Subject: hearing protector worn behind the head

Hello,

Our customers shoot, run garden machinery or work at concerts. They wear caps and safety glasses, so earmuffs get in their way, and plain plugs cut them off from speech. We want an electronic hearing protector built like neckband earphones: a band behind the head and an earphone for each ear. It blocks noise but lets quiet surroundings through. We expect to sell 30,000 a year.

It should weigh under 30 g. The part behind the head may be at most 20 mm high and 12 mm thick. Relaxed, the product must go into our pouch, 150 x 145 x 40 mm inside. On a head 150 mm wide it should press each temple with 1 to 2.5 N, and it must stand being opened to 160 mm. Turning the head must not loosen the seal in the ear.

We need a noise reduction rating of at least 25 dB (ANSI S3.19), with a flat battery too. The electronics must never play more than 90 dB into the ear. Whatever goes into the ear wears out, so the user must be able to replace it.

A charge should last 10 hours and take no more than 3. Customers will use the Micro-B cables they have: the socket opening is 6.9 x 1.85 mm, the plug's body is up to 10.6 x 8.5 mm, and plugging in can take 35 N. Power and volume must be worked by feel, and the controls must survive a clumsy 20 N push.

It will meet sweat and light rain every day, but never go under water.

Regards

# The design

**What the head, the plug and the thumb ask**

Three loads size the structure. The temples push the band open with up to 2.5 N a side, far from where the arms start. A plug pushes on the socket with 35 N, and a thumb on the controls with 20 N. Sweat and rain rule every opening. Heights below are taken with the port edge up, as for charging; on the head that edge faces down, away from rain.

**Earphones that don't feel the band**

Earphones fixed to the band's ends would save two cords, but every turn of the head would lever on the seal. So the band ends in pods that rest on the temples, and each earbud hangs on a slack 1 mm cord. The pods also carry the microphones, close to the ears and clear of the collar.

**A thin box that follows the head**

Cell and electronics could sit in the pods, but a 100 mAh cell is 32 mm long with its protection board and 11 mm wide, which would make a bulky pod beside the glasses. They go behind the head instead.

A straight box spanning 48° each side of a 70 mm arc would stand 70 x (1 - cos 48°) = 23 mm off the head at its ends. The housing is therefore curved, 16.5 mm high and 8.8 mm thick. One flat board from port to power switch would span 54°, where the arc rises 7.6 mm; the room inside is only about 6.7 mm deep. So there are two boards: a main board 40 mm long with socket and volume switches, and a small one under the slider. The cell lies beside the main board. Over its 32 mm the arc rises 1.9 mm, which with 4 mm of cell and 0.3 mm of tape still fits.

An inner shell carries boards, cell and arms, and an outer shell closes it. Both are PC-ABS, a tough plastic, with walls of 1.0 to 1.2 mm. They meet in a glued lip. Snap hooks would open the housing for a new cell, but they need windows in the faces or more slides in the moulds.

**A spring that doesn't creep**

Relaxed, the pods' inner faces stand about 106 mm apart, so a 150 mm head moves each out by 22 mm. A nylon arm alone is the simple answer. The 2.5 x 3.2 mm PA6 core gives only about 0.3 N when moist, and nylon under constant bending relaxes.

So a 1.2 mm wire of stainless spring steel 301 runs in a 1.3 mm wide groove under the core. With the load 88 mm ahead of the root, the pod moves about 12.5 mm per newton (243,000 mm³ / 19,400 N·mm²), which gives 1.75 N. The stress is 1.75 x 88 / 0.170 = about 910 MPa. A 1.1 mm wire would give 1.2 N, since force goes with the fourth power of the diameter. Play and give at the root would take a third of that, and leave only 0.8 N once the nylon has relaxed.

A second groove, above, takes the microphone and earphone cable. A soft TPE skin is moulded over core, wire and cable. Small spacers on the core keep it centred in that mould. A thin PA6 collar grips each arm.

**Where the arm meets the housing**

At 2.5 N the root sees 2.5 x 88 = 220 N·mm. Over the 9 mm or so between its bearing points that makes about 25 N on each. A glued seam would peel under that, so the core's 12.5 mm tenon enters a closed mouth in the inner shell. It bears outward on a 1.4 mm bridge and inward on a rib. A barb drops behind the rib, and the cover's solid end locks it there.

**Openings that meet sweat**

The socket's mouth lies 1.15 mm under the housing's edge, so a plug whose body stops there loses that much of its reach. A loose cap would get lost; a TPE flap stays on by a barbed tail, plugs the opening, and turns away from the cable. The main board stands on a 2 mm wide ledge. The plug's 35 N over 2 x 0.8 mm is 22 MPa, under half of what PC-ABS bears.

Power is a slider, since its position can be felt; a long press on a key can't. Its flange covers the slot. It moves 1.7 mm for the switch's 1.5 mm, so the slot's ends stop the thumb once the switch is home.

The two volume keys are soft TPE grommets that seal in their holes. Ribs back the board behind them. Two pinholes through the inner shell have water-repellent membranes behind them.

**Sealing the ear**

Slow-recovery foam swells against the canal along its length, where a silicone flange seals on a thin lip. The tip is 11.5 mm across and 15 mm long, foamed round a TPU tube. The tube's 3.6 mm bore stretches over a 4.1 mm barb, so a worn tip pulls off. The ABS barrel and cap are glued airtight, with no vent, so the bud blocks noise with a flat cell too.

The 6 mm driver has 150 ohms and gives 100 dB at 1 mW. The amplifier's output is to be divided down to 0.06 V peak, by a circuit that isn't in the model yet. That is 0.06² / 2 / 150 = 0.012 mW, or about 81 dB. A fully clipped signal has twice the power, which makes about 84 dB. Such drivers scatter by about 3 dB, so the loudest reach about 87 dB; at 0.11 V they would reach 92 dB. The lower voltage takes 20 x log(0.11 / 0.06) = 5.3 dB off speech at full volume too.

**Making 30,000 a year**

That volume pays for injection moulds for the plastic and TPE pieces, except the tips' TPU tube, which is extruded and cut to length. They ask for even walls, draft and openings that draw with the mould. Strain reliefs and bud sleeves are moulded onto the cord. Microphone boots are pressed in EPDM, and the wires are bent in one plane so that one shape serves both sides. Cell, socket, switches, microphones, drivers, membranes and wax screens are bought.

**Order of assembly**

The boards are populated and varnished against sweat. Each arm is moulded, gets its collar, and goes into its pod. Cord, strain relief and microphone follow, then the wind cover and the glued lid. The buds are closed on their cords.

In the inner shell, membranes, slider and boards go in first, then the flap's tail. The arm roots click in and their leads are soldered from the open side. The cell comes last. The cover, with keys and light guide already in it, is glued on after a test of sound and charging.

**Check against the brief**

- Mass under 30 g: met, 23 g.
- Rear part 20 x 12 mm: met, 16.5 mm high and about 9.6 mm thick over the keys.
- Pouch, 150 x 145 x 40 mm: met, 136 x 128 mm and 27 mm high, with the limp cords looping to about 32 mm.
- Temple force 1 to 2.5 N: to be tested. A rigid root would give 1.75 + 0.3 = 2.05 N moist and 1.75 + 0.8 = 2.55 N dry. Play in the tenon and give in the housing take an estimated third of the first and a quarter of the second, which leaves about 1.4 N moist and 1.9 N dry. A seventh of the moist arms' force is the nylon's, which relaxes, so in use they will fall to about 1.75 x 2 / 3 = 1.2 N. The force must be measured on moist, worn-in arms, and on dry, new ones, where the nylon's 0.8 N could bring it to 2.55 N, over the limit, if the root gives less than estimated; the wire's bend must then be opened.
- Opening to 160 mm: to be tested. The wire reaches about 1,110 MPa, within reach of hard-drawn 301. On dry arms the root then carries up to 2.55 x 27 / 22 = 3.1 N; its stress is to be worked out, and core and root need a cycling test.
- Seal undisturbed by the head: to be tested; the slack cords are there for it.
- Quiet surroundings let through: not shown; the amplifier's gain is to be worked out.
- Caps and safety glasses: to be tried on together with the pods.
- 25 dB rating: to be tested; 28 dB is expected.
- At most 90 dB played: to be tested; 81 dB estimated, 84 dB when clipped, and 84 + 3 = 87 dB with the loudest drivers. The clipped level must be measured with the loudest drivers of a batch and a full cell.
- 10 hours: to be tested. An estimated 8.2 mA gives 100 / 8.2 = 12 hours, with a new cell only. At 80% capacity it gives 9.8, so the current must come down.
- Charge within 3 hours: to be tested; about 2 hours estimated.
- Micro-B cables: the opening is right at 6.9 x 1.85 mm, but a thick plug body stops 1.15 mm short of it. If customers' plugs don't latch there, the socket must be raised. The ledge bears 35 N; the socket's solder joints are to be tested.
- Controls by feel: met, with one slider and two raised keys 18 mm apart. The 20 N push is to be tested.
- Replaceable ear piece: met for the tip, which pulls off; the wax screen behind it is a self-adhesive disc on the nozzle's open end, so it can then be peeled off and replaced, which is to be tried with users.
- Sweat and light rain: to be tested. The slider's slot is the weak spot, since it is covered but not sealed; if it leaks, the flange needs a seal.

The glued housing also means that a worn-out cell can't be replaced. That stays open: the EU asks for replaceable cells in most products from February 2027, so the buyer must say where this one will be sold. If it falls under that rule, the shells need screws or hooks instead of glue, and the cell a plug instead of soldered leads.

design.py (build123d, millimetres) builds the pieces and their assembly, and ends with product, the parts list, where each made piece names the folder of its shop programs. Its other words: bodies: what moves as one, the first standing still; joins: how the copies of a body hold; joints: a tree, each at 0 in the pose drawn; after: joints that move first; holds_by: the pair that keeps a setting, or hand, or load; flexible: thin and springy; stops: copies that meet at the end of a range; followers: pushed along until they touch; cables: drawn only; order: each copy with the way it comes from, and how far; show: about six seconds of the product at work; flexes: a piece that bends as the hinge; limbs: a latch, tab or flap that bends as part of its piece; yearly: how many are made in a year; spec: the ratings, loads, sizes and flows of such a product. Part 1 of 2:

FILE: design.py
from functools import cache
from math import asin, atan, cos, degrees, radians, sqrt, tan

from build123d import *


SIDES, HAND = (-1, 1), {-1: "Left", 1: "Right"}

# Sections of the band: (bottom, top, depth toward the head, depth outward, corner, crown, how flat the inner corners are)
LEAN, BEVEL, CREASE = 3, 20, 0.15  # top and bottom fall away from a crease just outside the seam
WALL, FACE_WALL, LIP, LIP_HIGH, PLAY, DRAFT, LAND = 1.0, 1.2, 0.8, 0.8, 0.1, 1, 0.3
SQUEEZE = 0.2  # on the diameter of soft necks in their holes

# Rear housing: its seam is an arc, and places on it are angles from the middle
R_SEAM, END = 70, 48
MIDDLE, ROOT = (0, 16.5, 6.3, 2.8, 1.4, 0.04, 0.95), (0, 9.2, 4.8, 1.7, 1.4, 0.04, 0.95)
HIGH, DEEP = MIDDLE[1:3]
FLAT_TO, SLOPE_FROM = 23.5, 31
SLOPE_RUN = END - (FLAT_TO + SLOPE_FROM) / 2
SLOPE = degrees(atan((HIGH - ROOT[1]) / (R_SEAM * radians(SLOPE_RUN))))
PINHOLE_D, PINHOLE_X, PINHOLE_Z = 1.2, (-34, 25), 12.4
NICK_ANGLE, NICK_L, NICK_W, NICK_DEEP = -36.5, 3.5, 0.6, 0.4  # a nick in the seam
VENT_D, VENT_T = 2.6, 0.2  # a black membrane behind each pinhole lets air through and keeps sweat out
COVER_ROOM_X, LIP_END, TENON_RIB_X = 44.5, 44, 42.6
BRIDGE_TOP, BRIDGE_L, BRIDGE_H = 0.6, 4.4, 6  # closes the inner shell over each arm's tenon

# Port, socket and flap, from the seam above the socket's middle
PORT_ANGLE, RECESS_X, RECESS_DEEP, RECESS_SLANT, SOCKET_PROUD = -20.5, (-7.4, 8.8), 1.4, 1, 0.25  # the recess runs out through the inner face
FLOOR_Z = HIGH - RECESS_DEEP
MOUTH_Z = FLOOR_Z + SOCKET_PROUD
SOCKET_L, SOCKET_W, SOCKET_H = 5, 7.5, 2.45  # USB Micro-B receptacle
MOUTH_W, MOUTH_H, MOUTH_DEEP, MOUTH_CORNER, TONGUE_W, TONGUE_H, TONGUE_SUNK = 6.9, 1.85, 3.5, 0.75, 5, 0.6, 0.8  # USB Micro-B opening
FLAP_L, FLAP_W, FLAP_T, FLAP_LIFT, FLAP_SWIVEL, TAIL_X = 12.5, 3.6, 1.1, 52, 76, 6.3
FLOOR_T, TAIL_HOLE, TAIL_BARB, TAIL_CONE, LEADER_D, TAIL_L = 0.6, 1.5, 2.1, 1.2, 1, 6
PLUG_GRIP, PLUG_DEEP, SOCKET_PLAY, NAIL_L, NAIL_H = 0.12, 1.6, 0.25, 1.2, 0.45
TAIL_D = TAIL_HOLE + SQUEEZE

# Main board, keys and light guide
BOARD_T, BOARD_Y, BOARD_X, BOARD_Z, BOARD_CORNER, BOARD_CHAMFER = 0.8, -4.3, (-19, 21), (1.7, 14.3), (10.5, 3), (4, 0.7)
BOARD_HOLES, BOARD_HOLE_D, POST_D, RIB_T = ((-13.5, 3.4), (15, 12.6)), 1.5, 2.2, 0.9
SOCKET_Y = BOARD_Y + BOARD_T + SOCKET_H / 2
KEY_X, KEY_Z, KEY_HOLE, KEY_FLANGE, KEY_STEM, KEY_WEB, KEY_TRAVEL = (-9, 9), 7.5, 5.8, 7, 2, 0.6, 0.25
KEY_SEAT, KEY_RIM, KEY_H, BUTTON_D = 2.1, 3.8, 4.5, 2.6
KEY_HEAD, KEY_BOSS, KEY_FLARE, KEY_LEDGE = 6.6, 8, 25, KEY_RIM - KEY_WEB
LIGHT_Z, LIGHT_D, LIGHT_FLANGE, LIGHT_GAP, LIGHT_SEAT, LIGHT_TOP = KEY_Z, 1.6, 2.8, 1, 5.2, 6.4
TACT_L, TACT_W, TACT_H, PLUNGER_D, PLUNGER_TOP = 4.2, 2.8, 1.4, 1.8, 1.9
WIRE_PITCH, WIRE_HOLE = 1.3, 0.5
WIRE_ROWS = {  # first hole and number of holes, upward
    "left microphone": (-17.6, 6.8, 2), "left driver": (-17.6, 3.6, 2), "right microphone": (19.7, 6.6, 2),
    "right driver": (19.7, 3.6, 2), "cell": (19.7, 9.8, 3), "switch": (17.9, 4.5, 2)}

# Cell
CELL_ANGLE, CELL_L, CELL_W, CELL_T, CELL_Y, PAD_L, PAD_W, PAD_T = 12.7, 30, 11, 4, -4.55, 14, 8, 0.3
GUARD_L, GUARD_T = 2, 2.6  # its protection board

# Power slider, from the seam above its slot's middle
SLIDER_ANGLE, SLIDER_Y, KNOB_L, KNOB_W, KNOB_TOP, STROKE = 33.5, -2.4, 4.2, 1.8, 0.9, 1.5
FLANGE_L, FLANGE_W, FLANGE_T, FLANGE_Z, RAIL_X = 10, 2.7, 1.1, -1.6, 3.7
FORK_Z, FORK_LIFT, FORK_ROOM, FORK_PLAY = -4.4, 0.4, 5.2, 0.05
SWITCH_L, SWITCH_W, SWITCH_H, LEVER_W, LEVER_L, LEVER_T = 6.7, 2.6, 1.4, 1.3, 1.5, 0.8
SWITCH_BOARD, SWITCH_EDGE, SWITCH_HOLES, SWITCH_WIRES = (9.6, 8.2), 0.8, ((-3.1, -5.8), (3.1, -5.8)), ((0.65, -6), (-0.65, -6))

# Arms: they carry the housing's curve and taper on to a waist, and rise from there to the pod in a long sweep
ARM_BENDS, ARM_STRAIGHT = ((38, 30), (235, 90 - END - 30)), 2  # radius and angle
WAIST, ARM_END, WAIST_AT, RISE_FROM = (0, 6.8, 4.3, 1.3, 1.2, 0.04, 0.9), (4, 10.5, 3.8, 1.4, 2.1, 0.1, 0), 0.26, (0.1, 0.36)
GROOVES, GROOVE_D, GROOVE_L, GROOVE_DEEP, GROOVE_SLANT = (0.16, 0.24, 0.32), 1.8, 4, 0.55, 35
COLLAR_AT, COLLAR_L, COLLAR_GRIP = 0.62, 12, 0.12
COLLAR_WALLS = ((0.6, 0.5), (0.7, 0.55), (0.9, 0.65), (1.4, 0.9))  # at even steps to the flared front edge: above and below, and at the sides
BEND_AT, SPREAD = 0.15, 19  # the arms bend about this share of their length, by degrees that open the pods to 160

# Arm cores, with a groove for the cable above and one for the spring wire below
CORE_W, CORE_H, CHANNEL_W, CHANNEL_DEEP, CABLE_D, SPRING_D, SPRING_ROOM, SPRING_SHORT = 2.5, 3.2, 1.2, 1.1, 1.3, 1.2, 1.3, 0.7
ROOT_Y, ROOT_Z, ROOT_L, ROOT_ROOM, CATCH_AT, BARB = -2.1, 3.7, 12.5, 0.5, 11, 0.4
TENON_Y, TENON_L, LUG, LUG_L, LUG_H, LUG_AT = CREASE - CORE_W / 2, 7, 0.6, 1.8, 2.2, 5.15
SPACERS, SPACER_D, SPACER_SKIN = (0.12, 0.38, 0.64), 1.2, 0.3
SPRING_Z = PLAY + (SPRING_D - CORE_H) / 2

# Pods: sections by their distance from the arm's end; the seam is an arc that turns toward the temple
R_POD, POD_WIDEST, NOSE_ROUND = 45, 4, 0.5
POD_ROWS = {0: ARM_END, 4: (3.9, 11.1, 5.3, 1.5, 2.2, 0.11, 0), 8: (2.9, 11.2, 7, 1.7, 2.5, 0.13, 0),
            12: (1.7, 10.5, 8.6, 2, 2.6, 0.14, 0), 16: (0.7, 9.3, 9.7, 2.2, 2.6, 0.14, 0), 20: (0.2, 8, 10, 2.2, 2.4, 0.12, 0),
            24: (0, 6.6, 9.2, 2, 2, 0.1, 0), 27: (0.1, 5.5, 7.8, 1.8, 1.8, 0.1, 0), 29.5: (0.3, 4.4, 6.2, 1.5, 1.5, 0.1, 0),
            31.3: (0.6, 3.4, 4.4, 1.2, 1.3, 0.1, 0), 32.6: (1, 2.4, 2.2, 0.9, 0.8, 0.1, 0)}
POD_CENTRE = -sqrt(R_POD ** 2 - POD_WIDEST ** 2)
POD_ROOM, LID_ROOM, POD_WALL, LID_WALL, CEILING = (5, 28.2), (8, 25), 1.1, 1.1, 2.4

# On the pod's sloping top: the wind cover, and a fin that sweeps up from nose and inner face into the cord's stem
DECK_AT, DECK_TILT = 20, 18
MIC_X, COVER_Y, COVER_W, COVER_L, COVER_PROUD, COVER_TURN, COVER_SUNK = -6.7, -0.8, 4.4, 8, 1.9, -12, 1.2
MIC_D, MIC_H, BOOT_D, BOOT_H, BOOT_RING, BOOT_PORT, BOOT_GRIP, BOOT_SQUEEZE = 4, 1.5, 5.6, 2.9, 0.85, 2.4, 0.25, 0.4
STEM_X, STEM_Y, FIN_BLEND = -11.7, -4.2, 3
FIN_ROWS = ((-3.4, 0.6, -2, 4.6, 11), (0, 0.3, -1.4, 4.2, 8.2), (3.2, 0.1, -0.4, 3.9, 5.7), (6.5, 0, 0, 3.8, 4.4))  # height, middle (x, y), width, length
FIN_H = FIN_ROWS[-1][0]
STEM_ROWS = (FIN_ROWS[-1], (13, -0.3, 0, 3, 3.3), (14, -0.25, 0, 2.8, 3), (15.5, -0.1, 0, 2.4, 2.5), (16.5, 0, 0, 2.2, 2.3), (20.5, 0, 0, 2.1, 2.2))
STEM_H, SLEEVE_D, CORD_D = STEM_ROWS[-1][0], 2.2, 1
SHANK_D, SHANK_L, CORD_HOLE = 2.1, 4.5, 1.2

# Earbuds, along z from the seam between cap and barrel
BUD_D, BARREL_L, SHOULDER_D, CAP_L, BAND_L, WAIST_D, RIM_D, RIM_L = 9.2, 8, 8.6, 7.5, 2.8, 8.2, 8.8, 1.6
TIP_D, TIP_L, TIP_NOSE, TUBE_D, TUBE_BORE, CONE_D, CONE_L = 11.5, 15, 4, 4.8, 3.6, 3.2, 2.2
NOZZLE_D, NOZZLE_BARB, NOZZLE_L, SOUND_D, SPIGOT_D, SPIGOT_L = 3.9, 4.1, 6.5, 1.8, 7.1, 1.5
DRIVER_D, DRIVER_H, DRIVER_SEAT, SCREEN_T, MESH, TUBE_L = 6, 3, 6.4, 0.2, 0.6, 12.5
BUDS = {-1: ((-44.5, -114), -25, 26, 60), 1: ((46, -103.5), 35, 30, 150)}  # nose, swing, dip, roll


def flank(depth, z0, z1, corner, crown, lean, facet=0):
    """One side of a section, from the top crease round to the bottom one."""
    mid = (z0 + z1) / 2
    reach = depth - crown * (z1 - mid) * depth / abs(depth)
    crease, knee, belly = Vector(0, 0, z1), Vector(0, reach, z1 - abs(reach) * tan(radians(lean))), Vector(0, depth, mid)
    a, b = (knee + (p - knee) * min(corner / (p - knee).length, 0.8) for p in (crease, belly))
    knee += ((a + b) / 2 - knee) * facet
    low = lambda *points: [Vector(0, p.Y, 2 * mid - p.Z) for p in points]
    return [Edge.make_line(crease, a), Edge.make_bezier(a, knee, b), Edge.make_bezier(b, belly, *low(b)),
            Edge.make_bezier(*low(b, knee, a)), Edge.make_line(*low(a, crease))]


def section(row, tall=0, deep=0, shift=0):
    """A row's outline, drawn in by tall at top and bottom and by deep at its faces; shift moves the crease."""
    z0, z1, inner, outer, corner, crown, facet = row
    shape = (z0 + tall, z1 - tall, corner - deep / 2, crown)
    return Pos(0, CREASE + shift) * Wire(flank(deep - inner - shift, *shape, LEAN, facet) + flank(outer - deep - shift, *shape, BEVEL))


def between(a, b, share):
    return tuple(u + (v - u) * share for u, v in zip(a, b))


def ramp(x, start, straight, end):
    """0 up to start; from there it bends into a straight line, which reaches 1 at end."""
    past, blend = max(x - start, 0), straight - start
    return (past ** 2 / (2 * blend) if past < blend else past - blend / 2) / (end - start - blend / 2)


def at(place, x=0, y=0, z=0):
    return (place * Pos(x, y, z)).position


def way(place, x=0, y=0, z=0):
    return at(place, x, y, z) - place.position


def block(place, x, y, z):
    return place * Solid.make_box(x[1] - x[0], y[1] - y[0], z[1] - z[0], Plane((x[0], y[0], z[0])))


def post(tip, way, width, height=None, length=9, draft=DRAFT):
    """A round post, or a rib of that height, which grows with its draft from the tip along way."""
    plane = Plane(tip, (0, 0, 1), way)
    if height is None:
        return Solid.make_cone(width / 2, width / 2 + length * tan(radians(draft)), length, plane)
    return Solid.extrude_taper(Face.make_rect(height, width, plane), Vector(way) * length, -draft)


def turned(*outline):
    """A solid about z from (diameter, z) points."""
    return Solid.revolve(Face(Wire.make_polygon([(d / 2, 0, z) for d, z in outline])), 360, Axis.Z)


# ---------------------------------------------------------------- rear housing

def station(angle, z=0):
    """On the housing's seam: x along it, y outward."""
    return Pos(0, DEEP - R_SEAM) * Rot(0, 0, -angle) * Pos(0, R_SEAM, z)


def housing_row(angle):
    return between(MIDDLE, ROOT, ramp(abs(angle), FLAT_TO, SLOPE_FROM, END))


PORT, CELL = station(PORT_ANGLE), station(CELL_ANGLE, HIGH / 2)
SLIDER = station(SLIDER_ANGLE, housing_row(SLIDER_ANGLE)[1]) * Rot(0, SLOPE, 0)
FACING_OUT = Plane((0, 0, 0), (-1, 0, 0), (0, 1, 0)).location  # z outward, y up
BOARD = PORT * Pos(0, BOARD_Y) * FACING_OUT
SWITCH = SLIDER * Pos(0, SLIDER_Y - SWITCH_H / 2 - BOARD_T, FORK_Z) * FACING_OUT
TAIL = PORT * Pos(TAIL_X, SOCKET_Y, FLOOR_Z)


def on(board, x, y, z=0):
    """A place on a board: x as the product lies, y up, z from its underside."""
    return board * Pos(-x, y, z)


@cache
def housing_body(tall=0, deep=0, shift=0, end=END):
    angles = [end * k / 13 for k in range(-13, 14)]
    return Solid.make_loft([station(a) * section(housing_row(a), tall, deep, shift) for a in angles])


def housing_inside(back=0):
    """All that lies on the head's side of the housing's seam."""
    return Pos(0, DEEP - R_SEAM, -30) * Rot(0, 0, -90) * Solid.make_cylinder(R_SEAM - back, 80)


def housing_midwall():
    return housing_body(WALL / 2, WALL / 2, 0, END - degrees(WALL / 2 / R_SEAM))


def housing_room():
    return housing_body(WALL, FACE_WALL, 0, END - degrees(FACE_WALL / R_SEAM))


def vent(x):
    """Behind a pinhole, on the wall's inside."""
    spot, outward = housing_room().find_intersection_points(Axis((x, -R_SEAM, PINHOLE_Z), (0, 1, 0)))[0]
    return Plane(spot, z_dir=-outward).location


def at_end(side, outline, high, z=ROOT[1] / 2):
    """A prism at one end of the housing, from points (inward from the end, outward from the seam)."""
    return station(side * END, z - high / 2) * Solid.extrude(Face(Wire.make_polygon([(-side * u, v) for u, v in outline])), (0, 0, high))


def bridge(side, low, high, more=0):
    """The band's spring presses the tenon outward here. The slanted back lets the mould's halves meet under it"""
    top, back = BRIDGE_TOP + more, BRIDGE_L + 2 * more
    return at_end(side, [(-more, low), (back - top + low, low), (back, top), (-more, top)], high + 2 * more)


def mouth(side, past=1):
    """The closed opening under the bridge."""
    roof, floor = ROOT_Y + (CORE_W + PLAY) / 2, ROOT_Y - (CORE_W + PLAY) / 2 - BARB
    return at_end(side, [(-past, floor), (CATCH_AT / 2, floor), (CATCH_AT / 2, roof), (-past, roof)], CORE_H + 3 * PLAY, ROOT_Z - PLAY / 2)


def tenon_room(side):
    """The tenon's end bears inward on a rib, and its barb drops behind that. The rib's notch is open at the end, where the cable leaves."""
    roof, floor, catch, end = ROOT_Y + (CORE_W + PLAY) / 2, ROOT_Y - (CORE_W + PLAY) / 2, CATCH_AT - PLAY / 2, ROOT_L + ROOT_ROOM
    outline = [(BRIDGE_L - 0.5, floor), (catch, floor), (catch, floor - BARB), (end, floor - BARB), (end, roof), (BRIDGE_L - 0.5, roof)]
    return at_end(side, outline, CORE_H + 4 * PLAY, at(core_place(1), *(-0.7 * ROOT_L * ROOT_WAY)).Z)


def slider_room():
    """All under the pad that the slider's flange runs on."""
    return block(SLIDER, (-FLANGE_L, FLANGE_L), (-FLANGE_L, FLANGE_L), (-FLANGE_L, FLANGE_Z + PLAY))


def top_openings(top=HIGH + 1):
    """Recess, socket opening, tail hole, slider slot and nick."""
    with BuildPart() as port:
        with BuildSketch(Plane.XY.offset(FLOOR_Z)):
            Polygon((RECESS_X[0] + RECESS_SLANT, -DEEP - 1), (RECESS_X[1] - RECESS_SLANT / 2, -DEEP - 1), (RECESS_X[1], 1), (RECESS_X[0], 1), align=None)
        extrude(amount=top - FLOOR_Z)
        add(block(Pos(), (-SOCKET_W / 2 - SOCKET_PLAY, SOCKET_W / 2 + SOCKET_PLAY), (BOARD_Y + BOARD_T - SOCKET_PLAY, 1), (BOARD_Z[1], FLOOR_Z)))
        with Locations((TAIL_X, SOCKET_Y, FLOOR_Z)):
            add(turned((0, 0), (TAIL_BARB - 2 * PLAY, 0), (TAIL_HOLE, -LAND), (TAIL_HOLE, -FLOOR_T - PLAY), (0, -FLOOR_T - PLAY)))
    with BuildSketch() as slot:
        SlotOverall(KNOB_L + STROKE + 2 * PLAY, KNOB_W + 2 * PLAY)
    foot = Pos(0, 0, FLANGE_Z - LAND) * SLIDER * Pos(0, SLIDER_Y) * slot.face()
    nick = station(NICK_ANGLE, housing_row(NICK_ANGLE)[1] - NICK_DEEP) * Rot(0, -SLOPE, 0) * Face.make_rect(NICK_L, 2 * NICK_W)
    return [PORT * port.solid(), *(Solid.extrude(face, (0, 0, top - HIGH + 6)) for face in (foot, nick))]


def board_posts(way):
    """Posts along y under (way -1) or over (way 1) the boards' holes, cut off at the boards' faces."""
    spots = [on(board, *hole, BOARD_T * (way > 0)) for board, holes in ((BOARD, BOARD_HOLES), (SWITCH, SWITCH_HOLES)) for hole in holes]
    return [post(spot.position - Vector(0, way, 0), (0, way, 0), POST_D) - block(spot, (-3, 3), (-3, 3), sorted((0, -3 * way))) for spot in spots]


def port_pad(more=0):
    """Carries the recess's floor up to the seam"""
    left, right = ((PORT * Pos(x, SOCKET_Y)).position.X for x in RECESS_X)
    return post(((left + right) / 2, DEEP, FLOOR_Z), (0, -1, 0), right - left + 5 + 2 * more, 2 * FLOOR_T - PLAY / 2 + 14 * more, 18, 0.55 * DRAFT)


@cache
def make_inner_shell():
    with BuildPart() as fittings:
        for key in (on(BOARD, x, KEY_Z) for x in KEY_X):  # a rib backs the board behind each key
            add(block(Pos(key.position), (-WALL / 2, WALL / 2), (-3, 1), (-2, 2)) - block(key, (-3, 3), (-3, 3), (0, 3)))
        add(block(Pos(BOARD.position), (-WALL, WALL), (-3, 2), (0, BOARD_Z[0])))  # a ledge takes the push of the plug
        add([post((side * TENON_RIB_X, -7, CORE_H), (0, -1, 0), 1.3 * WALL, 2 * CORE_H - PLAY) for side in SIDES])
        add(post(at(SLIDER, y=SLIDER_Y) + Vector(0, 6, 0), (0, -1, 0), FLANGE_L - 1, FLANGE_L, 14) - slider_room())
        add(board_posts(-1))
        with BuildSketch(Plane(CELL * Pos(0, CELL_Y - PAD_T) * FACING_OUT)):
            Rectangle(PAD_L, PAD_W)
        extrude(amount=-1.2, taper=-BEVEL)
        add(housing_midwall(), mode=Mode.INTERSECT)
        add(housing_inside(LIP_HIGH + PLAY), mode=Mode.INTERSECT)
    with BuildPart() as shell:
        add(housing_body())
        add(housing_room(), mode=Mode.SUBTRACT)
        add(housing_inside(), mode=Mode.INTERSECT)
        add([fittings.part, port_pad() & housing_midwall() & housing_inside()])
        add([bridge(side, BRIDGE_TOP - BRIDGE_L + LAND, HIGH) & housing_midwall() & housing_inside() for side in SIDES])
        add([bridge(side, -LAND, BRIDGE_H) for side in SIDES])
        with Locations(*[on(board, *hole) for board, holes in ((BOARD, BOARD_HOLES), (SWITCH, SWITCH_HOLES)) for hole in holes]):
            Cone(BOARD_HOLE_D / 2 - PLAY, 0.3, 0.7, align=(Align.CENTER, Align.CENTER, Align.MIN))  # pegs
        add(top_openings() + [room(side) for room in (mouth, tenon_room) for side in SIDES], mode=Mode.SUBTRACT)
        add([Solid.make_cylinder(PINHOLE_D / 2, 4, Plane(vent(x).position + Vector(0, 0.7, 0), z_dir=(0, -1, 0))) for x in PINHOLE_X], mode=Mode.SUBTRACT)
    return shell.part


def key_holes(more=0):
    spots = [(x, KEY_Z, KEY_HOLE) for x in KEY_X] + [(0, LIGHT_Z, LIGHT_D + 2 * PLAY)]
    return [on(BOARD, x, z, 3.5) * Rot(0, 0, 90) * Solid.make_cylinder(d / 2 + more, 4.5) for x, z, d in spots]


def key_cones(d, floor, high=2):
    """Square to each key, and flared so that they draw along the cover's pull."""
    cone = turned((0, floor), (d, floor), (d + 2 * high * tan(radians(KEY_FLARE)), floor + high), (0, floor + high))
    return [on(BOARD, x, KEY_Z, BOARD_T + PLUNGER_TOP) * cone for x in KEY_X]


def key_recesses():
    return key_cones(KEY_HEAD + 2 * PLAY, KEY_LEDGE)

@cache
def make_outer_shell():
    room = housing_body(WALL + PLAY + LIP, WALL, -LIP_HIGH - 2 * CREASE) & block(Pos(), (-COVER_ROOM_X, COVER_ROOM_X), (-30, 30), (0, HIGH))
    tongue = post((at(PORT, y=-LIP_HIGH / 2).X, -4, FLOOR_Z - WALL / 2), (0, 1, 0), SOCKET_W - 0.6, WALL - 2 * PLAY)  # closes the opening behind the socket
    rails = [post(at(SLIDER, x * RAIL_X, SLIDER_Y, FLANGE_Z - FLANGE_T / 2 - 0.2) - Vector(0, 0.4, 0), (0, 1, 0), WALL, 2 * WALL) for x in SIDES]
    flange_room = block(SLIDER, (-FLANGE_L, FLANGE_L), (-FLANGE_L, SLIDER_Y + FLANGE_W / 2 + PLAY), (FLANGE_Z - FLANGE_T - PLAY, 0))
    with BuildPart() as shell:
        add(housing_body() - housing_inside())
        add(housing_body(WALL + PLAY, WALL + PLAY, 0, LIP_END) - housing_inside(LIP_HIGH) - (port_pad(PLAY) & housing_inside()))  # lip
        add(room, mode=Mode.SUBTRACT)
        add(tongue & block(PORT, (-SOCKET_W, SOCKET_W), (-LIP_HIGH + PLAY / 2, WALL), (0, HIGH)))
        add([p & housing_midwall() for p in board_posts(1)])
        add([(rail - flange_room) & housing_midwall() for rail in rails])  # carry the slider's flange
        add([boss & housing_midwall() for boss in key_cones(KEY_BOSS, KEY_SEAT)])  # boss and recess leave a ledge round each key's hole
        add(key_holes() + key_recesses() + [tenon_room(side) for side in SIDES] + [bridge(side, -WALL, BRIDGE_H, PLAY) for side in SIDES], mode=Mode.SUBTRACT)
    return shell.part


def make_port_flap():
    """Moulded with its strap sprung up, so that it clears the recess once it is unplugged. Turned half round, it passes a Micro-B plug's body, 10.6 wide."""
    grip = 2 * PLUG_GRIP
    with BuildPart() as strap:
        with BuildSketch():
            Polygon((0, -FLAP_W / 2), (0, FLAP_W / 2), (-FLAP_L, FLAP_W / 2), (RECESS_SLANT * 0.7 - FLAP_L, -FLAP_W / 2), align=None)
            fillet(vertices().sort_by(Axis.X)[:2], 0.5)
        extrude(amount=FLAP_T)
        with Locations((1.2 - FLAP_L, 0, FLAP_T)):
            Box(1, FLAP_W - 1, 0.6)  # ridge for the nail
        with BuildSketch(Plane.XZ):  # the nail gets under the tip
            Polygon((-FLAP_L, 0), (NAIL_L + 0.5 - FLAP_L, 0), (NAIL_L / 2 - FLAP_L, NAIL_H), (-FLAP_L, NAIL_H), align=None)
        extrude(amount=FLAP_W, both=True, mode=Mode.SUBTRACT)
        with BuildSketch(Location((-TAIL_X, 0, 0))):  # a pocket takes the socket's rim, so that the strap's face lies on the floor
            Rectangle(SOCKET_W + 2 * PLAY, SOCKET_H + 2 * PLAY)
        extrude(amount=SOCKET_PROUD, mode=Mode.SUBTRACT)
        for width, deep in ((MOUTH_H + grip, TONGUE_SUNK - PLAY), (MOUTH_H / 2 + PLUG_GRIP, PLUG_DEEP)):  # a plug fills the Micro-B opening, and goes on beside its tongue
            with BuildSketch(Location((-TAIL_X, -(MOUTH_H + grip) / 2, SOCKET_PROUD))):
                Rectangle(MOUTH_W + grip, width, align=(Align.CENTER, Align.MIN))
                chamfer(vertices().group_by(Axis.Y)[0], MOUTH_CORNER)
            extrude(amount=-deep)
    with BuildPart() as flap:
        Cylinder(FLAP_W / 2, FLAP_T, align=(Align.CENTER, Align.CENTER, Align.MIN))
        split(bisect_by=Plane.YZ)
        add(Rot(0, FLAP_LIFT, 0) * strap.part)
        add(turned((0, FLAP_T / 2), (TAIL_D, FLAP_T / 2), (TAIL_D, -FLOOR_T), (TAIL_BARB, -FLOOR_T), (TAIL_BARB, -FLOOR_T - LAND),
                   (LEADER_D, -FLOOR_T - LAND - TAIL_CONE), (LEADER_D, -TAIL_L), (0, -TAIL_L)))  # tweezers pull the barb through by its leader
    return flap.part


def make_power_slider():
    """The flange covers the slot, and runs between the shell's pad and the cover's rails. The slot's ends stop the finger once the lever is home."""
    under, lean = FLANGE_Z - FLANGE_T, tan(radians(SLOPE))
    with BuildPart() as slider:
        with BuildSketch(Location((-lean * FLANGE_Z, 0, FLANGE_Z))):
            SlotOverall(KNOB_L, KNOB_W)
        extrude(amount=(KNOB_TOP - FLANGE_Z) / cos(radians(SLOPE)), dir=Vector(-lean, 0, 1).normalized())  # upright, like the slot's ends
        fillet(edges().group_by(Axis.Z)[-1], 0.3)
        with BuildSketch(Plane.XY.offset(under)):
            RectangleRounded(FLANGE_L, FLANGE_W, 1.2)
        extrude(amount=FLANGE_T)
        with BuildSketch(Plane.XY.offset(under)):  # fork, with a lead-in for the lever
            with Locations(*[(side * (LEVER_W / 2 + FORK_PLAY + WALL / 2), 0) for side in SIDES]):
                Rectangle(WALL, SWITCH_H + 2 * PLAY)
            chamfer(vertices().group_by(Axis.Y)[-1].sort_by(Axis.X)[1:3], LAND)
        extrude(amount=FORK_Z + FORK_LIFT - under)
    return slider.part


def make_volume_key():
    """A soft cap of 80 Shore A: its rim seals in the cover's hole, head and flange hold it on the ledge, and its web lets the button press the plunger"""
    rim, bore, web = KEY_HOLE + SQUEEZE, KEY_HOLE + SQUEEZE - 2 * KEY_WEB, KEY_LEDGE
    with BuildPart() as key:
        add(turned((0, 0), (KEY_STEM, 0), (KEY_STEM + PLAY, web), (bore, web), (bore, KEY_SEAT - KEY_WEB), (KEY_FLANGE, KEY_SEAT - KEY_WEB), (KEY_FLANGE, KEY_SEAT),
                   (rim, KEY_SEAT), (rim, web), (KEY_HEAD, web), (KEY_HEAD, KEY_RIM - LAND), (KEY_HEAD - 2 * LAND, KEY_RIM),
                   (BUTTON_D, KEY_RIM), (BUTTON_D - PLAY, KEY_H), (0, KEY_H)))
        fillet(edges().group_by(Axis.Z)[-1].filter_by(GeomType.CIRCLE), 0.4)
    return key.part


def make_light_guide():
    """Leads the two lamps' light through the cover"""
    with BuildPart() as guide:
        add(turned((0, LIGHT_GAP), (LIGHT_D, LIGHT_GAP), (LIGHT_D, LIGHT_SEAT - WALL), (LIGHT_FLANGE, LIGHT_SEAT - WALL), (LIGHT_FLANGE, LIGHT_SEAT),
                   (LIGHT_D, LIGHT_SEAT), (LIGHT_D, LIGHT_TOP), (0, LIGHT_TOP)))
    return guide.part


def wire_holes(row):
    x, z, count = WIRE_ROWS[row]
    return [(x, z + k * WIRE_PITCH) for k in range(count)]


def make_main_board():
    (x0, x1), (z0, z1), (run, cut) = BOARD_X, BOARD_Z, BOARD_CHAMFER  # the corners clear the cover's lip
    with BuildPart() as board:
        with BuildSketch():
            Polygon((-x1, z0 + cut), (run - x1, z0), (-x0 - run, z0), (-x0, z0 + cut), (-x0, z1 - BOARD_CORNER[1]), (-x0 - BOARD_CORNER[0], z1), (run - x1, z1), (-x1, z1 - cut), align=None)
            fillet(vertices(), 1)
            with Locations(*[(-x, z) for x, z in BOARD_HOLES]):
                Circle(BOARD_HOLE_D / 2, mode=Mode.SUBTRACT)
        extrude(amount=BOARD_T)
    return board.part


def make_switch_board():
    with BuildPart() as board:
        with BuildSketch():
            with Locations((0, SWITCH_EDGE)):
                RectangleRounded(*SWITCH_BOARD, 0.6, align=(Align.CENTER, Align.MAX))
            with Locations((0, SWITCH_EDGE)):
                RectangleRounded(FORK_ROOM, 2 * SWITCH_EDGE + 0.4, 0.5, mode=Mode.SUBTRACT)
            with Locations(*SWITCH_HOLES):
                Circle(BOARD_HOLE_D / 2, mode=Mode.SUBTRACT)
        extrude(amount=BOARD_T)
    return board.part


def make_cell_pad():
    with BuildPart() as pad:
        with BuildSketch():
            RectangleRounded(PAD_L, PAD_W, 1)
        extrude(amount=PAD_T)
    return pad.part


# ---------------------------------------------------------------- arms

ROOT_WAY, ARM_ROOT = way(station(END), x=1), at(station(END, ROOT_Z), y=ROOT_Y)


def core_line(before=0, after=0):
    """The core's middle as it lies flat, from the housing's end, run on into its two tenons."""
    (shoulder, first), (sweep, second) = ARM_BENDS
    with BuildLine():
        a = JernArc((0, 0), ROOT_WAY, shoulder, -first)
        b = Line(a @ 1, a @ 1 + (a % 1) * ARM_STRAIGHT)
        c = JernArc(b @ 1, b % 1, sweep, -second)
        parts = [Line(-before * ROOT_WAY, a @ 0), a, b, c, Line(c @ 1, c @ 1 + (c % 1) * after)] if before else [a, b, c]
    return Wire([part.edge() for part in parts])


ARM_LINE, POD_Z = core_line(), sum(ARM_END[:2]) / 2
RISE = degrees(asin((POD_Z - ARM_ROOT.Z) / -(ARM_LINE @ 1).Y))


def core_place(side):
    return Pos(side * ARM_ROOT.X, ARM_ROOT.Y, ARM_ROOT.Z) * Rot(-RISE, 0, 0)


def core_station(share):
    """On the flat core: x along it, y outward."""
    return Plane(ARM_LINE @ share, ARM_LINE % share, (0, 0, 1)).location


def arm_station(share):
    """On the line that carries the seam on, which draws nearer to the core toward the pod."""
    spot = at(core_place(1) * core_station(share))
    return Plane((spot.X, spot.Y, 0), ARM_LINE % share, (0, 0, 1)).location * Pos(0, -TENON_Y - (ROOT_Y - TENON_Y) * (1 - share) ** 3)


def arm_row(share):
    tapered = between(WAIST, ROOT, max(1 - share / WAIST_AT, 0) ** 2)
    return between(tapered, ARM_END, ramp(share, *RISE_FROM, 1))


def arm_centre(share):
    """On the seam's line at the arm's half height."""
    return arm_station(share) * Pos(0, 0, sum(arm_row(share)[:2]) / 2)


PIVOT, (POD_X, POD_Y, _) = arm_centre(BEND_AT).position, at(arm_station(1))
ARM_STEPS = [k / 12 for k in range(13)]


def handed(part, side):
    return part if side > 0 else part.mirror(Plane.YZ)


def along_core(outline, before, after):
    """An outline (outward, up) swept along the flat core."""
    start = Plane(-before * ROOT_WAY, ROOT_WAY, (0, 0, 1)).location
    return Solid.sweep(start * Face(outline), core_line(before, after))


def groove(width, low, high, short):
    return along_core(Wire.make_polygon([(0, y * width / 2, z) for y, z in ((-1, low), (1, low), (1, high), (-1, high))]), ROOT_L - short, TENON_L - short)


@cache
def arm_loft(less=0):
    return Solid.make_loft([arm_station(s) * section(arm_row(s), less, less) for s in ARM_STEPS])


@cache
def core_body():
    """The core without its grooves. Its spacers end just under the skin, and keep it in the middle of the arm's mould."""
    half, top = CORE_W / 2, CORE_H / 2
    edge = half - top * tan(radians(DRAFT))
    with BuildPart() as spacers:
        with Locations(*map(core_station, SPACERS)):
            Cylinder(SPACER_D / 2, 4 * CORE_W, rotation=(90, 0, 0))
            add(block(Pos(), (-SPACER_D, SPACER_D), (SPRING_ROOM / 2 + 0.02, edge - 0.02), (-2 * CORE_H, 2 * CORE_H)))
        add(core_place(1).inverse() * arm_loft(SPACER_SKIN), mode=Mode.INTERSECT)
    with BuildPart() as core:
        add(along_core(Wire.make_polygon([(0, y, z) for y, z in ((edge, top), (half, 0), (edge, -top), (-edge, -top), (-half, 0), (-edge, top))]), ROOT_L, TENON_L))
        add(spacers.part)
        with BuildSketch(core_station(0)):  # a barb catches behind the housing's rib, and a pad fills the mouth that it came in by
            Polygon((-CATCH_AT, 0), (PLAY - ROOT_L, 0), (PLAY - ROOT_L, -half - PLAY / 2), (0.5 - ROOT_L + BARB, -half - BARB), (-CATCH_AT, -half - BARB), align=None)
            Polygon((-LAND, 0), (-2 * FACE_WALL, 0), (-2 * FACE_WALL, -half - PLAY / 2), (-1.5 * FACE_WALL, -half - BARB), (-LAND, -half - BARB), align=None)
        extrude(amount=top - 2 * PLAY, both=True)
        add(block(core_station(1), (LUG_AT, LUG_AT + LUG_L), (-half - LUG, 0), (-LUG_H / 2, LUG_H / 2)))
    return core.part


@cache
def make_arm_core(side=1):
    """Carries spring wire and cable through the arm's mould, and keys the arm to housing and pod"""
    with BuildPart() as core:
        add(core_body())
        add([groove(CHANNEL_W, CORE_H / 2 - CHANNEL_DEEP, CORE_H, -1), groove(SPRING_ROOM, -CORE_H, SPRING_Z + SPRING_D / 2, SPRING_SHORT - PLAY)], mode=Mode.SUBTRACT)
    return handed(core.part, side)


def make_spring_wire():
    """The band's spring: 1.75 N at the temple (910 MPa) when the pods are spread to 150; the core adds 0.3 N moist and 0.8 N dry"""
    return along_core(Wire.make_circle(SPRING_D / 2, Plane.YZ), ROOT_L - SPRING_SHORT, TENON_L - SPRING_SHORT)


@cache
def arm_body():
    with BuildPart() as cutter:
        Cylinder(GROOVE_D / 2, GROOVE_L, rotation=(0, 0, -90))
        fillet(edges().filter_by(GeomType.CIRCLE), GROOVE_DEEP)
    with BuildPart() as arm:
        add(arm_loft())
        with Locations(*[arm_centre(s) * Pos(0, CREASE + PLAY + GROOVE_DEEP - GROOVE_D / 2 - arm_row(s)[2]) * Rot(0, -GROOVE_SLANT, 0) for s in GROOVES]):
            add(cutter.part, mode=Mode.SUBTRACT)
    return arm.part


def make_arm(side=1):
    with BuildPart() as arm:
        add(arm_body())
        add(core_place(1) * core_body(), mode=Mode.SUBTRACT)  # the cable fills its groove; the melt also fills the corners beside the wire
    return handed(arm.part, side)


def collar_body(walls):
    """The arm's section, grown by walls at even steps toward the pod."""
    z0, z1, inner, outer, corner, *rest = arm_row(COLLAR_AT)
    rows = [((z0 - z1) / 2 - wall, (z1 - z0) / 2 + wall, inner + flanks, outer + flanks, corner + 0.75 * wall, *rest) for wall, flanks in walls]
    return Solid.make_loft([Pos(COLLAR_L * (k / (len(rows) - 1) - 0.5)) * section(row) for k, row in enumerate(rows)])


def make_collar():
    """Grips the arm with its rear end; the bore opens toward the front by its draft."""
    with BuildPart() as collar:
        add(collar_body(COLLAR_WALLS))
        add(collar_body([(by - COLLAR_GRIP,) * 2 for by in (0, COLLAR_L * tan(radians(0.6 * DRAFT)))]), mode=Mode.SUBTRACT)
    return collar.part


def collar_place(side):
    a, b = (arm_centre(COLLAR_AT + k * COLLAR_L / 2 / ARM_LINE.length).position for k in (-1, 1))
    a, b = (Vector(side * p.X, p.Y, p.Z) for p in (a, b))
    along = (b - a).normalized()
    return Plane((a + b) / 2, along, (Vector(0, 0, 1) - along * along.Z) * side).location


# ---------------------------------------------------------------- pods

def pod_row(s):
    a, b = next((a, b) for a, b in zip(POD_ROWS, list(POD_ROWS)[1:]) if s <= b)
    return between(POD_ROWS[a], POD_ROWS[b], (s - a) / (b - a))


def seam_x(s):
    return POD_CENTRE + sqrt(R_POD ** 2 - (s - POD_WIDEST) ** 2)


@cache
def pod_body(tall=0, deep=0, shift=0, span=None, draft=0):
    """The pod and its lid as one. A room runs over span, and its ends have draft."""
    steps = [span[0], *(s for s in POD_ROWS if span[0] + 1.5 < s < span[1] - 1.5), span[1]] if span else list(POD_ROWS)
    turns = [draft, *[0] * (len(steps) - 2), -draft]
    body = Solid.make_loft([Pos(seam_x(s), -s) * Rot(0, 0, turn - 90) * section(pod_row(s), tall, deep, shift) for s, turn in zip(steps, turns)])
    return body if span else body.fillet(NOSE_ROUND, body.faces().sort_by(Axis.Y)[0].edges())


def pod_inside(back=0):
    return Pos(POD_CENTRE, -POD_WIDEST, -30) * Rot(0, 0, 180) * Solid.make_cylinder(R_POD - back, 80)


def pod_midwall():
    return pod_body(WALL / 2, WALL / 2, 0, (POD_ROOM[0] - 1, POD_ROOM[1] + 0.7))


def pod_seat():
    half = CORE_H / 2 + PLAY
    return block(Pos(0, 0, POD_Z) * Rot(-RISE, 0, 0), (TENON_Y - CORE_W / 2 - PLAY, CREASE + 2 * PLAY), (-TENON_L - PLAY, TENON_L), (-half, half))


DECK = Pos(0, -DECK_AT, POD_ROWS[DECK_AT][1]) * Rot(DECK_TILT, 0, 0)
STEM, COVER = DECK * Pos(STEM_X, STEM_Y), DECK * Pos(MIC_X, COVER_Y) * Rot(0, 0, COVER_TURN)


def ovals(rows):
    return [Plane((x, y, z), (0, 1, 0)).location * Wire.make_ellipse(length / 2, width / 2) for z, x, y, width, length in rows]


def deck_openings(top=FIN_H + 1):
    """The wind cover's seat and sound hole, and the bore for strain relief and cord."""
    seat = Solid.extrude(Face(ovals([(-COVER_SUNK, 0, 0, COVER_W, COVER_L)])[0]), (0, 0, top + COVER_SUNK))
    port = Pos(MIC_X, 0, -CEILING - 0.2) * Solid.make_cylinder(BOOT_PORT / 2, CEILING)
    grip, floor = SHANK_D - SQUEEZE, FIN_H - SHANK_L - LAND
    bore = turned((0, -CEILING - LAND), (CORD_HOLE, -CEILING - LAND), (CORD_HOLE, floor), (grip - PLAY, floor), (grip, FIN_H), (grip, top), (0, top))
    return [COVER * seat + DECK * port, STEM * bore]


def ceiling(more=0):
    """Thickens the deck to a flat underside for the boot and the cord's knot."""
    return DECK * post((0, STEM_Y, 0.15), (-1, 0, 0), 2 * (COVER_Y + COVER_L / 2 + 2 * LAND - STEM_Y + more), 2 * (CEILING + more), 18)


@cache
def make_pod(side=1):
    if side < 0:
        return handed(make_pod(), side)
    rails = [DECK * post((MIC_X / 2, y * (BOOT_D - WALL) / 2, BOOT_SQUEEZE - CEILING - BOOT_H - 3), (-1, 0, 0), WALL, 6, 14) for y in SIDES]
    fin = STEM * Solid.make_loft(ovals(FIN_ROWS))
    with BuildPart() as pod:
        add([pod_body(), fin])
        fillet(new_edges(pod_body(), fin, combined=pod.part), FIN_BLEND)
        add(pod_body(WALL, POD_WALL, 0, POD_ROOM, -DRAFT), mode=Mode.SUBTRACT)
        add(ceiling() & pod_midwall())
        add([rail & pod_midwall() & pod_inside(LIP_HIGH + PLAY) for rail in rails])  # squeeze the boot against the deck
        add(pod_inside(), mode=Mode.INTERSECT)
        add(deck_openings() + [pod_seat()], mode=Mode.SUBTRACT)
    return pod.part

@cache
def make_pod_lid(side=1):
    if side < 0:
        return handed(make_pod_lid(), side)
    with BuildPart() as lid:
        add(pod_body() - pod_inside())
        add(pod_body(WALL + PLAY, POD_WALL + PLAY, 0, (TENON_L + 0.3, POD_ROOM[1] - 0.2)) - pod_inside(LIP_HIGH) - (ceiling(2 * LAND) & pod_inside()))  # lip
        add(pod_body(WALL + PLAY + LIP, LID_WALL, -LIP_HIGH - 3 * CREASE, LID_ROOM, DRAFT), mode=Mode.SUBTRACT)
        add(pod_seat(), mode=Mode.SUBTRACT)
    return lid.part


def deck(side, x, y, z):
    return Pos(side * POD_X, POD_Y) * DECK * Pos(side * x, y, z)


def make_microphone_boot():
    """A cup whose open end faces down; the capsule is pressed in up to the ring"""
    bore = MIC_D - BOOT_GRIP
    with BuildPart() as boot:
        add(turned((BOOT_PORT, 0), (BOOT_D, 0), (BOOT_D, -BOOT_H), (bore, -BOOT_H), (bore, -BOOT_RING), (BOOT_PORT, -BOOT_RING)))
    return boot.part


def make_wind_cover():
    with BuildPart() as cover:
        with BuildSketch(Plane.XZ):
            with BuildLine():
                dome = EllipticalCenterArc((0, 0), COVER_W / 2, COVER_PROUD, start_angle=0, arc_size=90)
                Polyline(dome @ 1, (0, -COVER_SUNK), (COVER_W / 2, -COVER_SUNK), dome @ 0)
            make_face()
        revolve(axis=Axis.Z)
    return cover.part.transform_geometry(Matrix([[1, 0, 0, 0], [0, COVER_L / COVER_W, 0, 0], [0, 0, 1, 0]]))  # drawn out to an oval


def make_strain_relief():
    """Moulded onto the cord, it carries the fin's outline on. Its shank is pressed into the fin, and a knot in the pod takes the cord's pull."""
    with BuildPart() as relief:
        add(Solid.make_loft(ovals(STEM_ROWS), ruled=True))
        add(turned((0, FIN_H), (SHANK_D, FIN_H), (SHANK_D, FIN_H - SHANK_L + 0.6), (SHANK_D - 0.4, FIN_H - SHANK_L), (0, FIN_H - SHANK_L)))
        Cylinder(CORD_D / 2, 3 * STEM_H, mode=Mode.SUBTRACT)
    return relief.part


# ---------------------------------------------------------------- earbuds

def barrel_room(past=0):
    end, seat, mouth = BARREL_L + NOZZLE_L, DRIVER_D + 2 * PLAY, SPIGOT_D + 2 * PLAY
    return turned((0, -past), (mouth, -past), (mouth, 0), (mouth - 0.05, SPIGOT_L + 0.2), (seat + 0.1, SPIGOT_L + 1.4), (seat, DRIVER_SEAT), (DRIVER_D - 1.2, DRIVER_SEAT),
                  (SOUND_D + 0.2, BARREL_L - 0.9), (SOUND_D, end), (SOUND_D, end + past), (0, end + past))


def sleeve_notch():
    return Solid.make_cylinder((SLEEVE_D - SQUEEZE) / 2, BUD_D, Plane.YZ)


def make_barrel():
    end = BARREL_L + NOZZLE_L
    with BuildPart() as barrel:
        add(turned((0, 0), (BUD_D - 0.5, 0), (BUD_D, 0.3), (BUD_D, BAND_L), (SHOULDER_D, BARREL_L), (NOZZLE_D, BARREL_L), (NOZZLE_D, end - 2.3),
                   (NOZZLE_BARB, end - 2), (TUBE_BORE, end), (0, end)))
        add([barrel_room(1), sleeve_notch()], mode=Mode.SUBTRACT)
    return barrel.part


def cap_room(past=0):
    bore = SPIGOT_D - 2 * RIB_T
    return turned((0, WALL - CAP_L), (bore - 0.2, WALL - CAP_L), (bore, SPIGOT_L), (bore, SPIGOT_L + past), (0, SPIGOT_L + past))


def cap_gap():
    """The spigot leaves room for the sleeve's neck."""
    return block(Pos(), (0, BUD_D), (-SLEEVE_D / 2, SLEEVE_D / 2), (0, 2 * SPIGOT_L))


def make_bud_cap():
    with BuildPart() as cap:
        with BuildSketch(Plane.XZ):
            with BuildLine():
                waist = ThreePointArc((BUD_D / 2, -BAND_L), (WAIST_D / 2, -BAND_L - 1.9), (RIM_D / 2, RIM_L - CAP_L))
                Polyline(waist @ 1, (RIM_D / 2, -CAP_L), (0, -CAP_L), (0, SPIGOT_L), (SPIGOT_D / 2, SPIGOT_L), (SPIGOT_D / 2, 0), (BUD_D / 2 - 0.25, 0), (BUD_D / 2, -0.3), waist @ 0)
            make_face()
            fillet(vertices().group_by(Axis.Y)[0].sort_by(Axis.X)[-1], 0.7)
        revolve(axis=Axis.Z)
        add([cap_room(1), sleeve_notch(), cap_gap()], mode=Mode.SUBTRACT)
    return cap.part


def make_cord_sleeve():
    """Along z from the bud's axis. Moulded onto the cord; barrel and cap squeeze its neck."""
    inside, outside, bore = SPIGOT_D / 2 - RIB_T - 0.45, BUD_D / 2, CORD_D
    with BuildPart() as sleeve:
        add(turned((bore, inside - 0.7), (CONE_D - 0.3, inside - 0.7), (CONE_D - 0.3, inside), (SLEEVE_D, inside), (SLEEVE_D, outside), (CONE_D, outside),
                   (SLEEVE_D - 0.4, outside + CONE_L), (bore, outside + CONE_L)))
    return sleeve.part


def make_tip_core():
    """Ends short of the nose, so that only foam leads into the ear."""
    with BuildPart() as core:
        with BuildSketch():
            Circle(TUBE_D / 2)
            Circle(TUBE_BORE / 2, mode=Mode.SUBTRACT)
        extrude(amount=TUBE_L)
    return core.part


def make_foam_tip():
    with BuildPart() as tip:
        with BuildSketch(Plane.XZ):
            with BuildLine():
                nose = Bezier((TIP_D / 2, TIP_L - TIP_NOSE), (TIP_D / 2, TIP_L), (TUBE_D / 2 + 0.4, TIP_L))
                Polyline(nose @ 1, (TUBE_D / 2, TIP_L), (TUBE_D / 2, 0), (TIP_D / 2 - 0.4, 0), nose @ 0)
            make_face()
            fillet(vertices().group_by(Axis.Y)[0].sort_by(Axis.X)[-1], 0.6)
        revolve(axis=Axis.Z)
    return tip.part


def bud_place(side):
    nose, swing, dip, roll = BUDS[side]
    turn = Rot(0, 0, swing) * Rot(90 + dip, 0, 0) * Rot(0, 0, 180 - roll)
    lowest = (turn * Pos(0, 0, -TIP_L) * make_foam_tip()).bounding_box().min.Z
    return Pos(*nose, -lowest) * turn * Pos(0, 0, -BARREL_L - TIP_L)


# ---------------------------------------------------------------- bought parts

def make_socket():
    """On a board's face, its mouth at y = 0."""
    wall = (SOCKET_H - MOUTH_H) / 2
    with BuildPart() as socket:
        for width, low, high, deep, mode in ((SOCKET_W, 0, SOCKET_H, SOCKET_L, Mode.ADD), (MOUTH_W, wall, SOCKET_H - wall, MOUTH_DEEP, Mode.SUBTRACT)):
            with BuildSketch(Plane.XZ):
                with Locations((0, low)):
                    Rectangle(width, high - low, align=(Align.CENTER, Align.MIN))
                chamfer(vertices().group_by(Axis.Y)[0], MOUTH_CORNER)
            extrude(amount=deep, mode=mode)
        add(block(Pos(), (-TONGUE_W / 2, TONGUE_W / 2), (-MOUTH_DEEP, -TONGUE_SUNK), (SOCKET_H - wall - 0.3 - TONGUE_H, SOCKET_H - wall - 0.3)))
    return socket.part


def make_slide_switch():
    with BuildPart() as switch:
        add(block(Pos(), (-SWITCH_L / 2, SWITCH_L / 2), (-SWITCH_W, 0), (0, SWITCH_H)))
        add(block(Pos(), (-(LEVER_W + STROKE) / 2, (LEVER_W + STROKE) / 2), (-1, 0), ((SWITCH_H - LEVER_T) / 2 - PLAY, (SWITCH_H + LEVER_T) / 2 + PLAY)), mode=Mode.SUBTRACT)
    return switch.part


def make_switch_lever():
    return block(Pos(), (-LEVER_W / 2, LEVER_W / 2), (PLAY - 1, LEVER_L), ((SWITCH_H - LEVER_T) / 2, (SWITCH_H + LEVER_T) / 2))


def make_tactile_switch():
    with BuildPart() as switch:
        Box(TACT_L, TACT_W, TACT_H, align=(Align.CENTER, Align.CENTER, Align.MIN))
        with Locations((0, 0, TACT_H)):
            Hole(PLUNGER_D / 2 + PLAY, TACT_H / 2 + KEY_TRAVEL)
    return switch.part


def make_plunger():
    return turned((0, TACT_H / 2), (PLUNGER_D, TACT_H / 2), (PLUNGER_D, PLUNGER_TOP), (0, PLUNGER_TOP))


def make_cell():
    with BuildPart() as cell:
        Box(CELL_L, CELL_W, CELL_T, align=(Align.CENTER, Align.CENTER, Align.MIN))
        fillet(edges().filter_by(Axis.X), 1.5)
        add(block(Pos(CELL_L / 2), (0, GUARD_L), (1.5 - CELL_W / 2, CELL_W / 2 - 1.5), (0.4, 0.4 + GUARD_T)))
    return cell.part


def make_microphone():
    return Solid.make_cylinder(MIC_D / 2, MIC_H)


def make_driver():
    return turned((0, 0), (DRIVER_D - 1.5, 0), (DRIVER_D - 1.5, 0.6), (DRIVER_D, 0.6), (DRIVER_D, DRIVER_H), (0, DRIVER_H))


def make_vent_membrane():
    return Solid.make_cylinder(VENT_D / 2, VENT_T)


def make_wax_screen():
    with BuildPart() as screen:
        with BuildSketch():
            Circle(TUBE_BORE / 2 - 0.1)
            with GridLocations(MESH, MESH, 3, 3):  # the weave
                Rectangle(0.8 * MESH, 0.8 * MESH, mode=Mode.SUBTRACT)
        extrude(amount=SCREEN_T)
    return screen.part


BUD = {side: bud_place(side) for side in SIDES}



LEAD_D, KNOT_D, DUCT_Z = 0.35, 2.5, 2.1
CORD_LOOP, CORD_STIFF = {-1: (-41, -142.5, 37.5), 1: (54, -116, 37)}, 7
POST_PASS = ((28, 2.9), (30.5, 4.6), (33, 5.7), (35.3, 5))  # angle and height: under the switch board's first post and over its second


def cable(d, finish, points):
    ways = [(points[min(k + 1, len(points) - 1)] - p).normalized() + (p - points[max(k - 1, 0)]).normalized() if 0 < k < len(points) - 1
            else points[max(k, 1)] - points[max(k, 1) - 1] for k, p in enumerate(points)]
    body = lambda p: "frame" if p.Y > PIVOT.Y else "left end" if p.X < 0 else "right end"
    return {"d": d, "finish": finish, "through": [[body(p), list(p), list(w.normalized())] for p, w in zip(points, ways)]}


def from_board(row, k, lane):
    """From a hole in the main board's open face, over its end, and into the duct below the cell."""
    x, z = wire_holes(row)[k]
    hole = on(BOARD, x, z, BOARD_T)
    return [at(hole), at(hole, -0.3, -0.2, 0.5), at(on(BOARD, BOARD_X[1] + 0.4, 3.2, BOARD_T + 0.1)), at(station(-1.5, DUCT_Z), y=-1.7 - 0.25 * lane)]


def arm_cable(side):
    """The jacketed cable: from the board, on the right through the duct, and along the core's groove into the pod."""
    spots = ((0, -ROOT_L), (0, -ROOT_L / 2), *((s, 0) for s in ARM_STEPS[::2]), (1, POD_ROOM[0]))
    run = [at(core_place(1) * core_station(s), x, 0, (CORE_H - CHANNEL_DEEP) / 2) for s, x in spots]
    duct = [at(station(a, DUCT_Z), y=-2) for a in range(2, 27, 6)] + [at(station(a, z), y=-1.6) for a, z in POST_PASS]
    return duct + run if side > 0 else [Vector(-p.X, p.Y, p.Z) for p in run]


def arm_lead(side, row, k):
    """One of the cable's four cores."""
    name, lane = f"{HAND[side].lower()} {row}", k + 2 * (row == "driver")
    hole, out = on(BOARD, *wire_holes(name)[k], BOARD_T), at(core_place(1) * core_station(1), TENON_L - 0.6, -0.7, CORE_H / 2 + 0.5)
    start = from_board(name, k, lane) if side > 0 else [at(hole), at(hole, 0.7, 0, 0.45)]
    return start + arm_cable(side) + [Vector(side * out.X, out.Y, out.Z)]  # out of the groove before the lid's lip
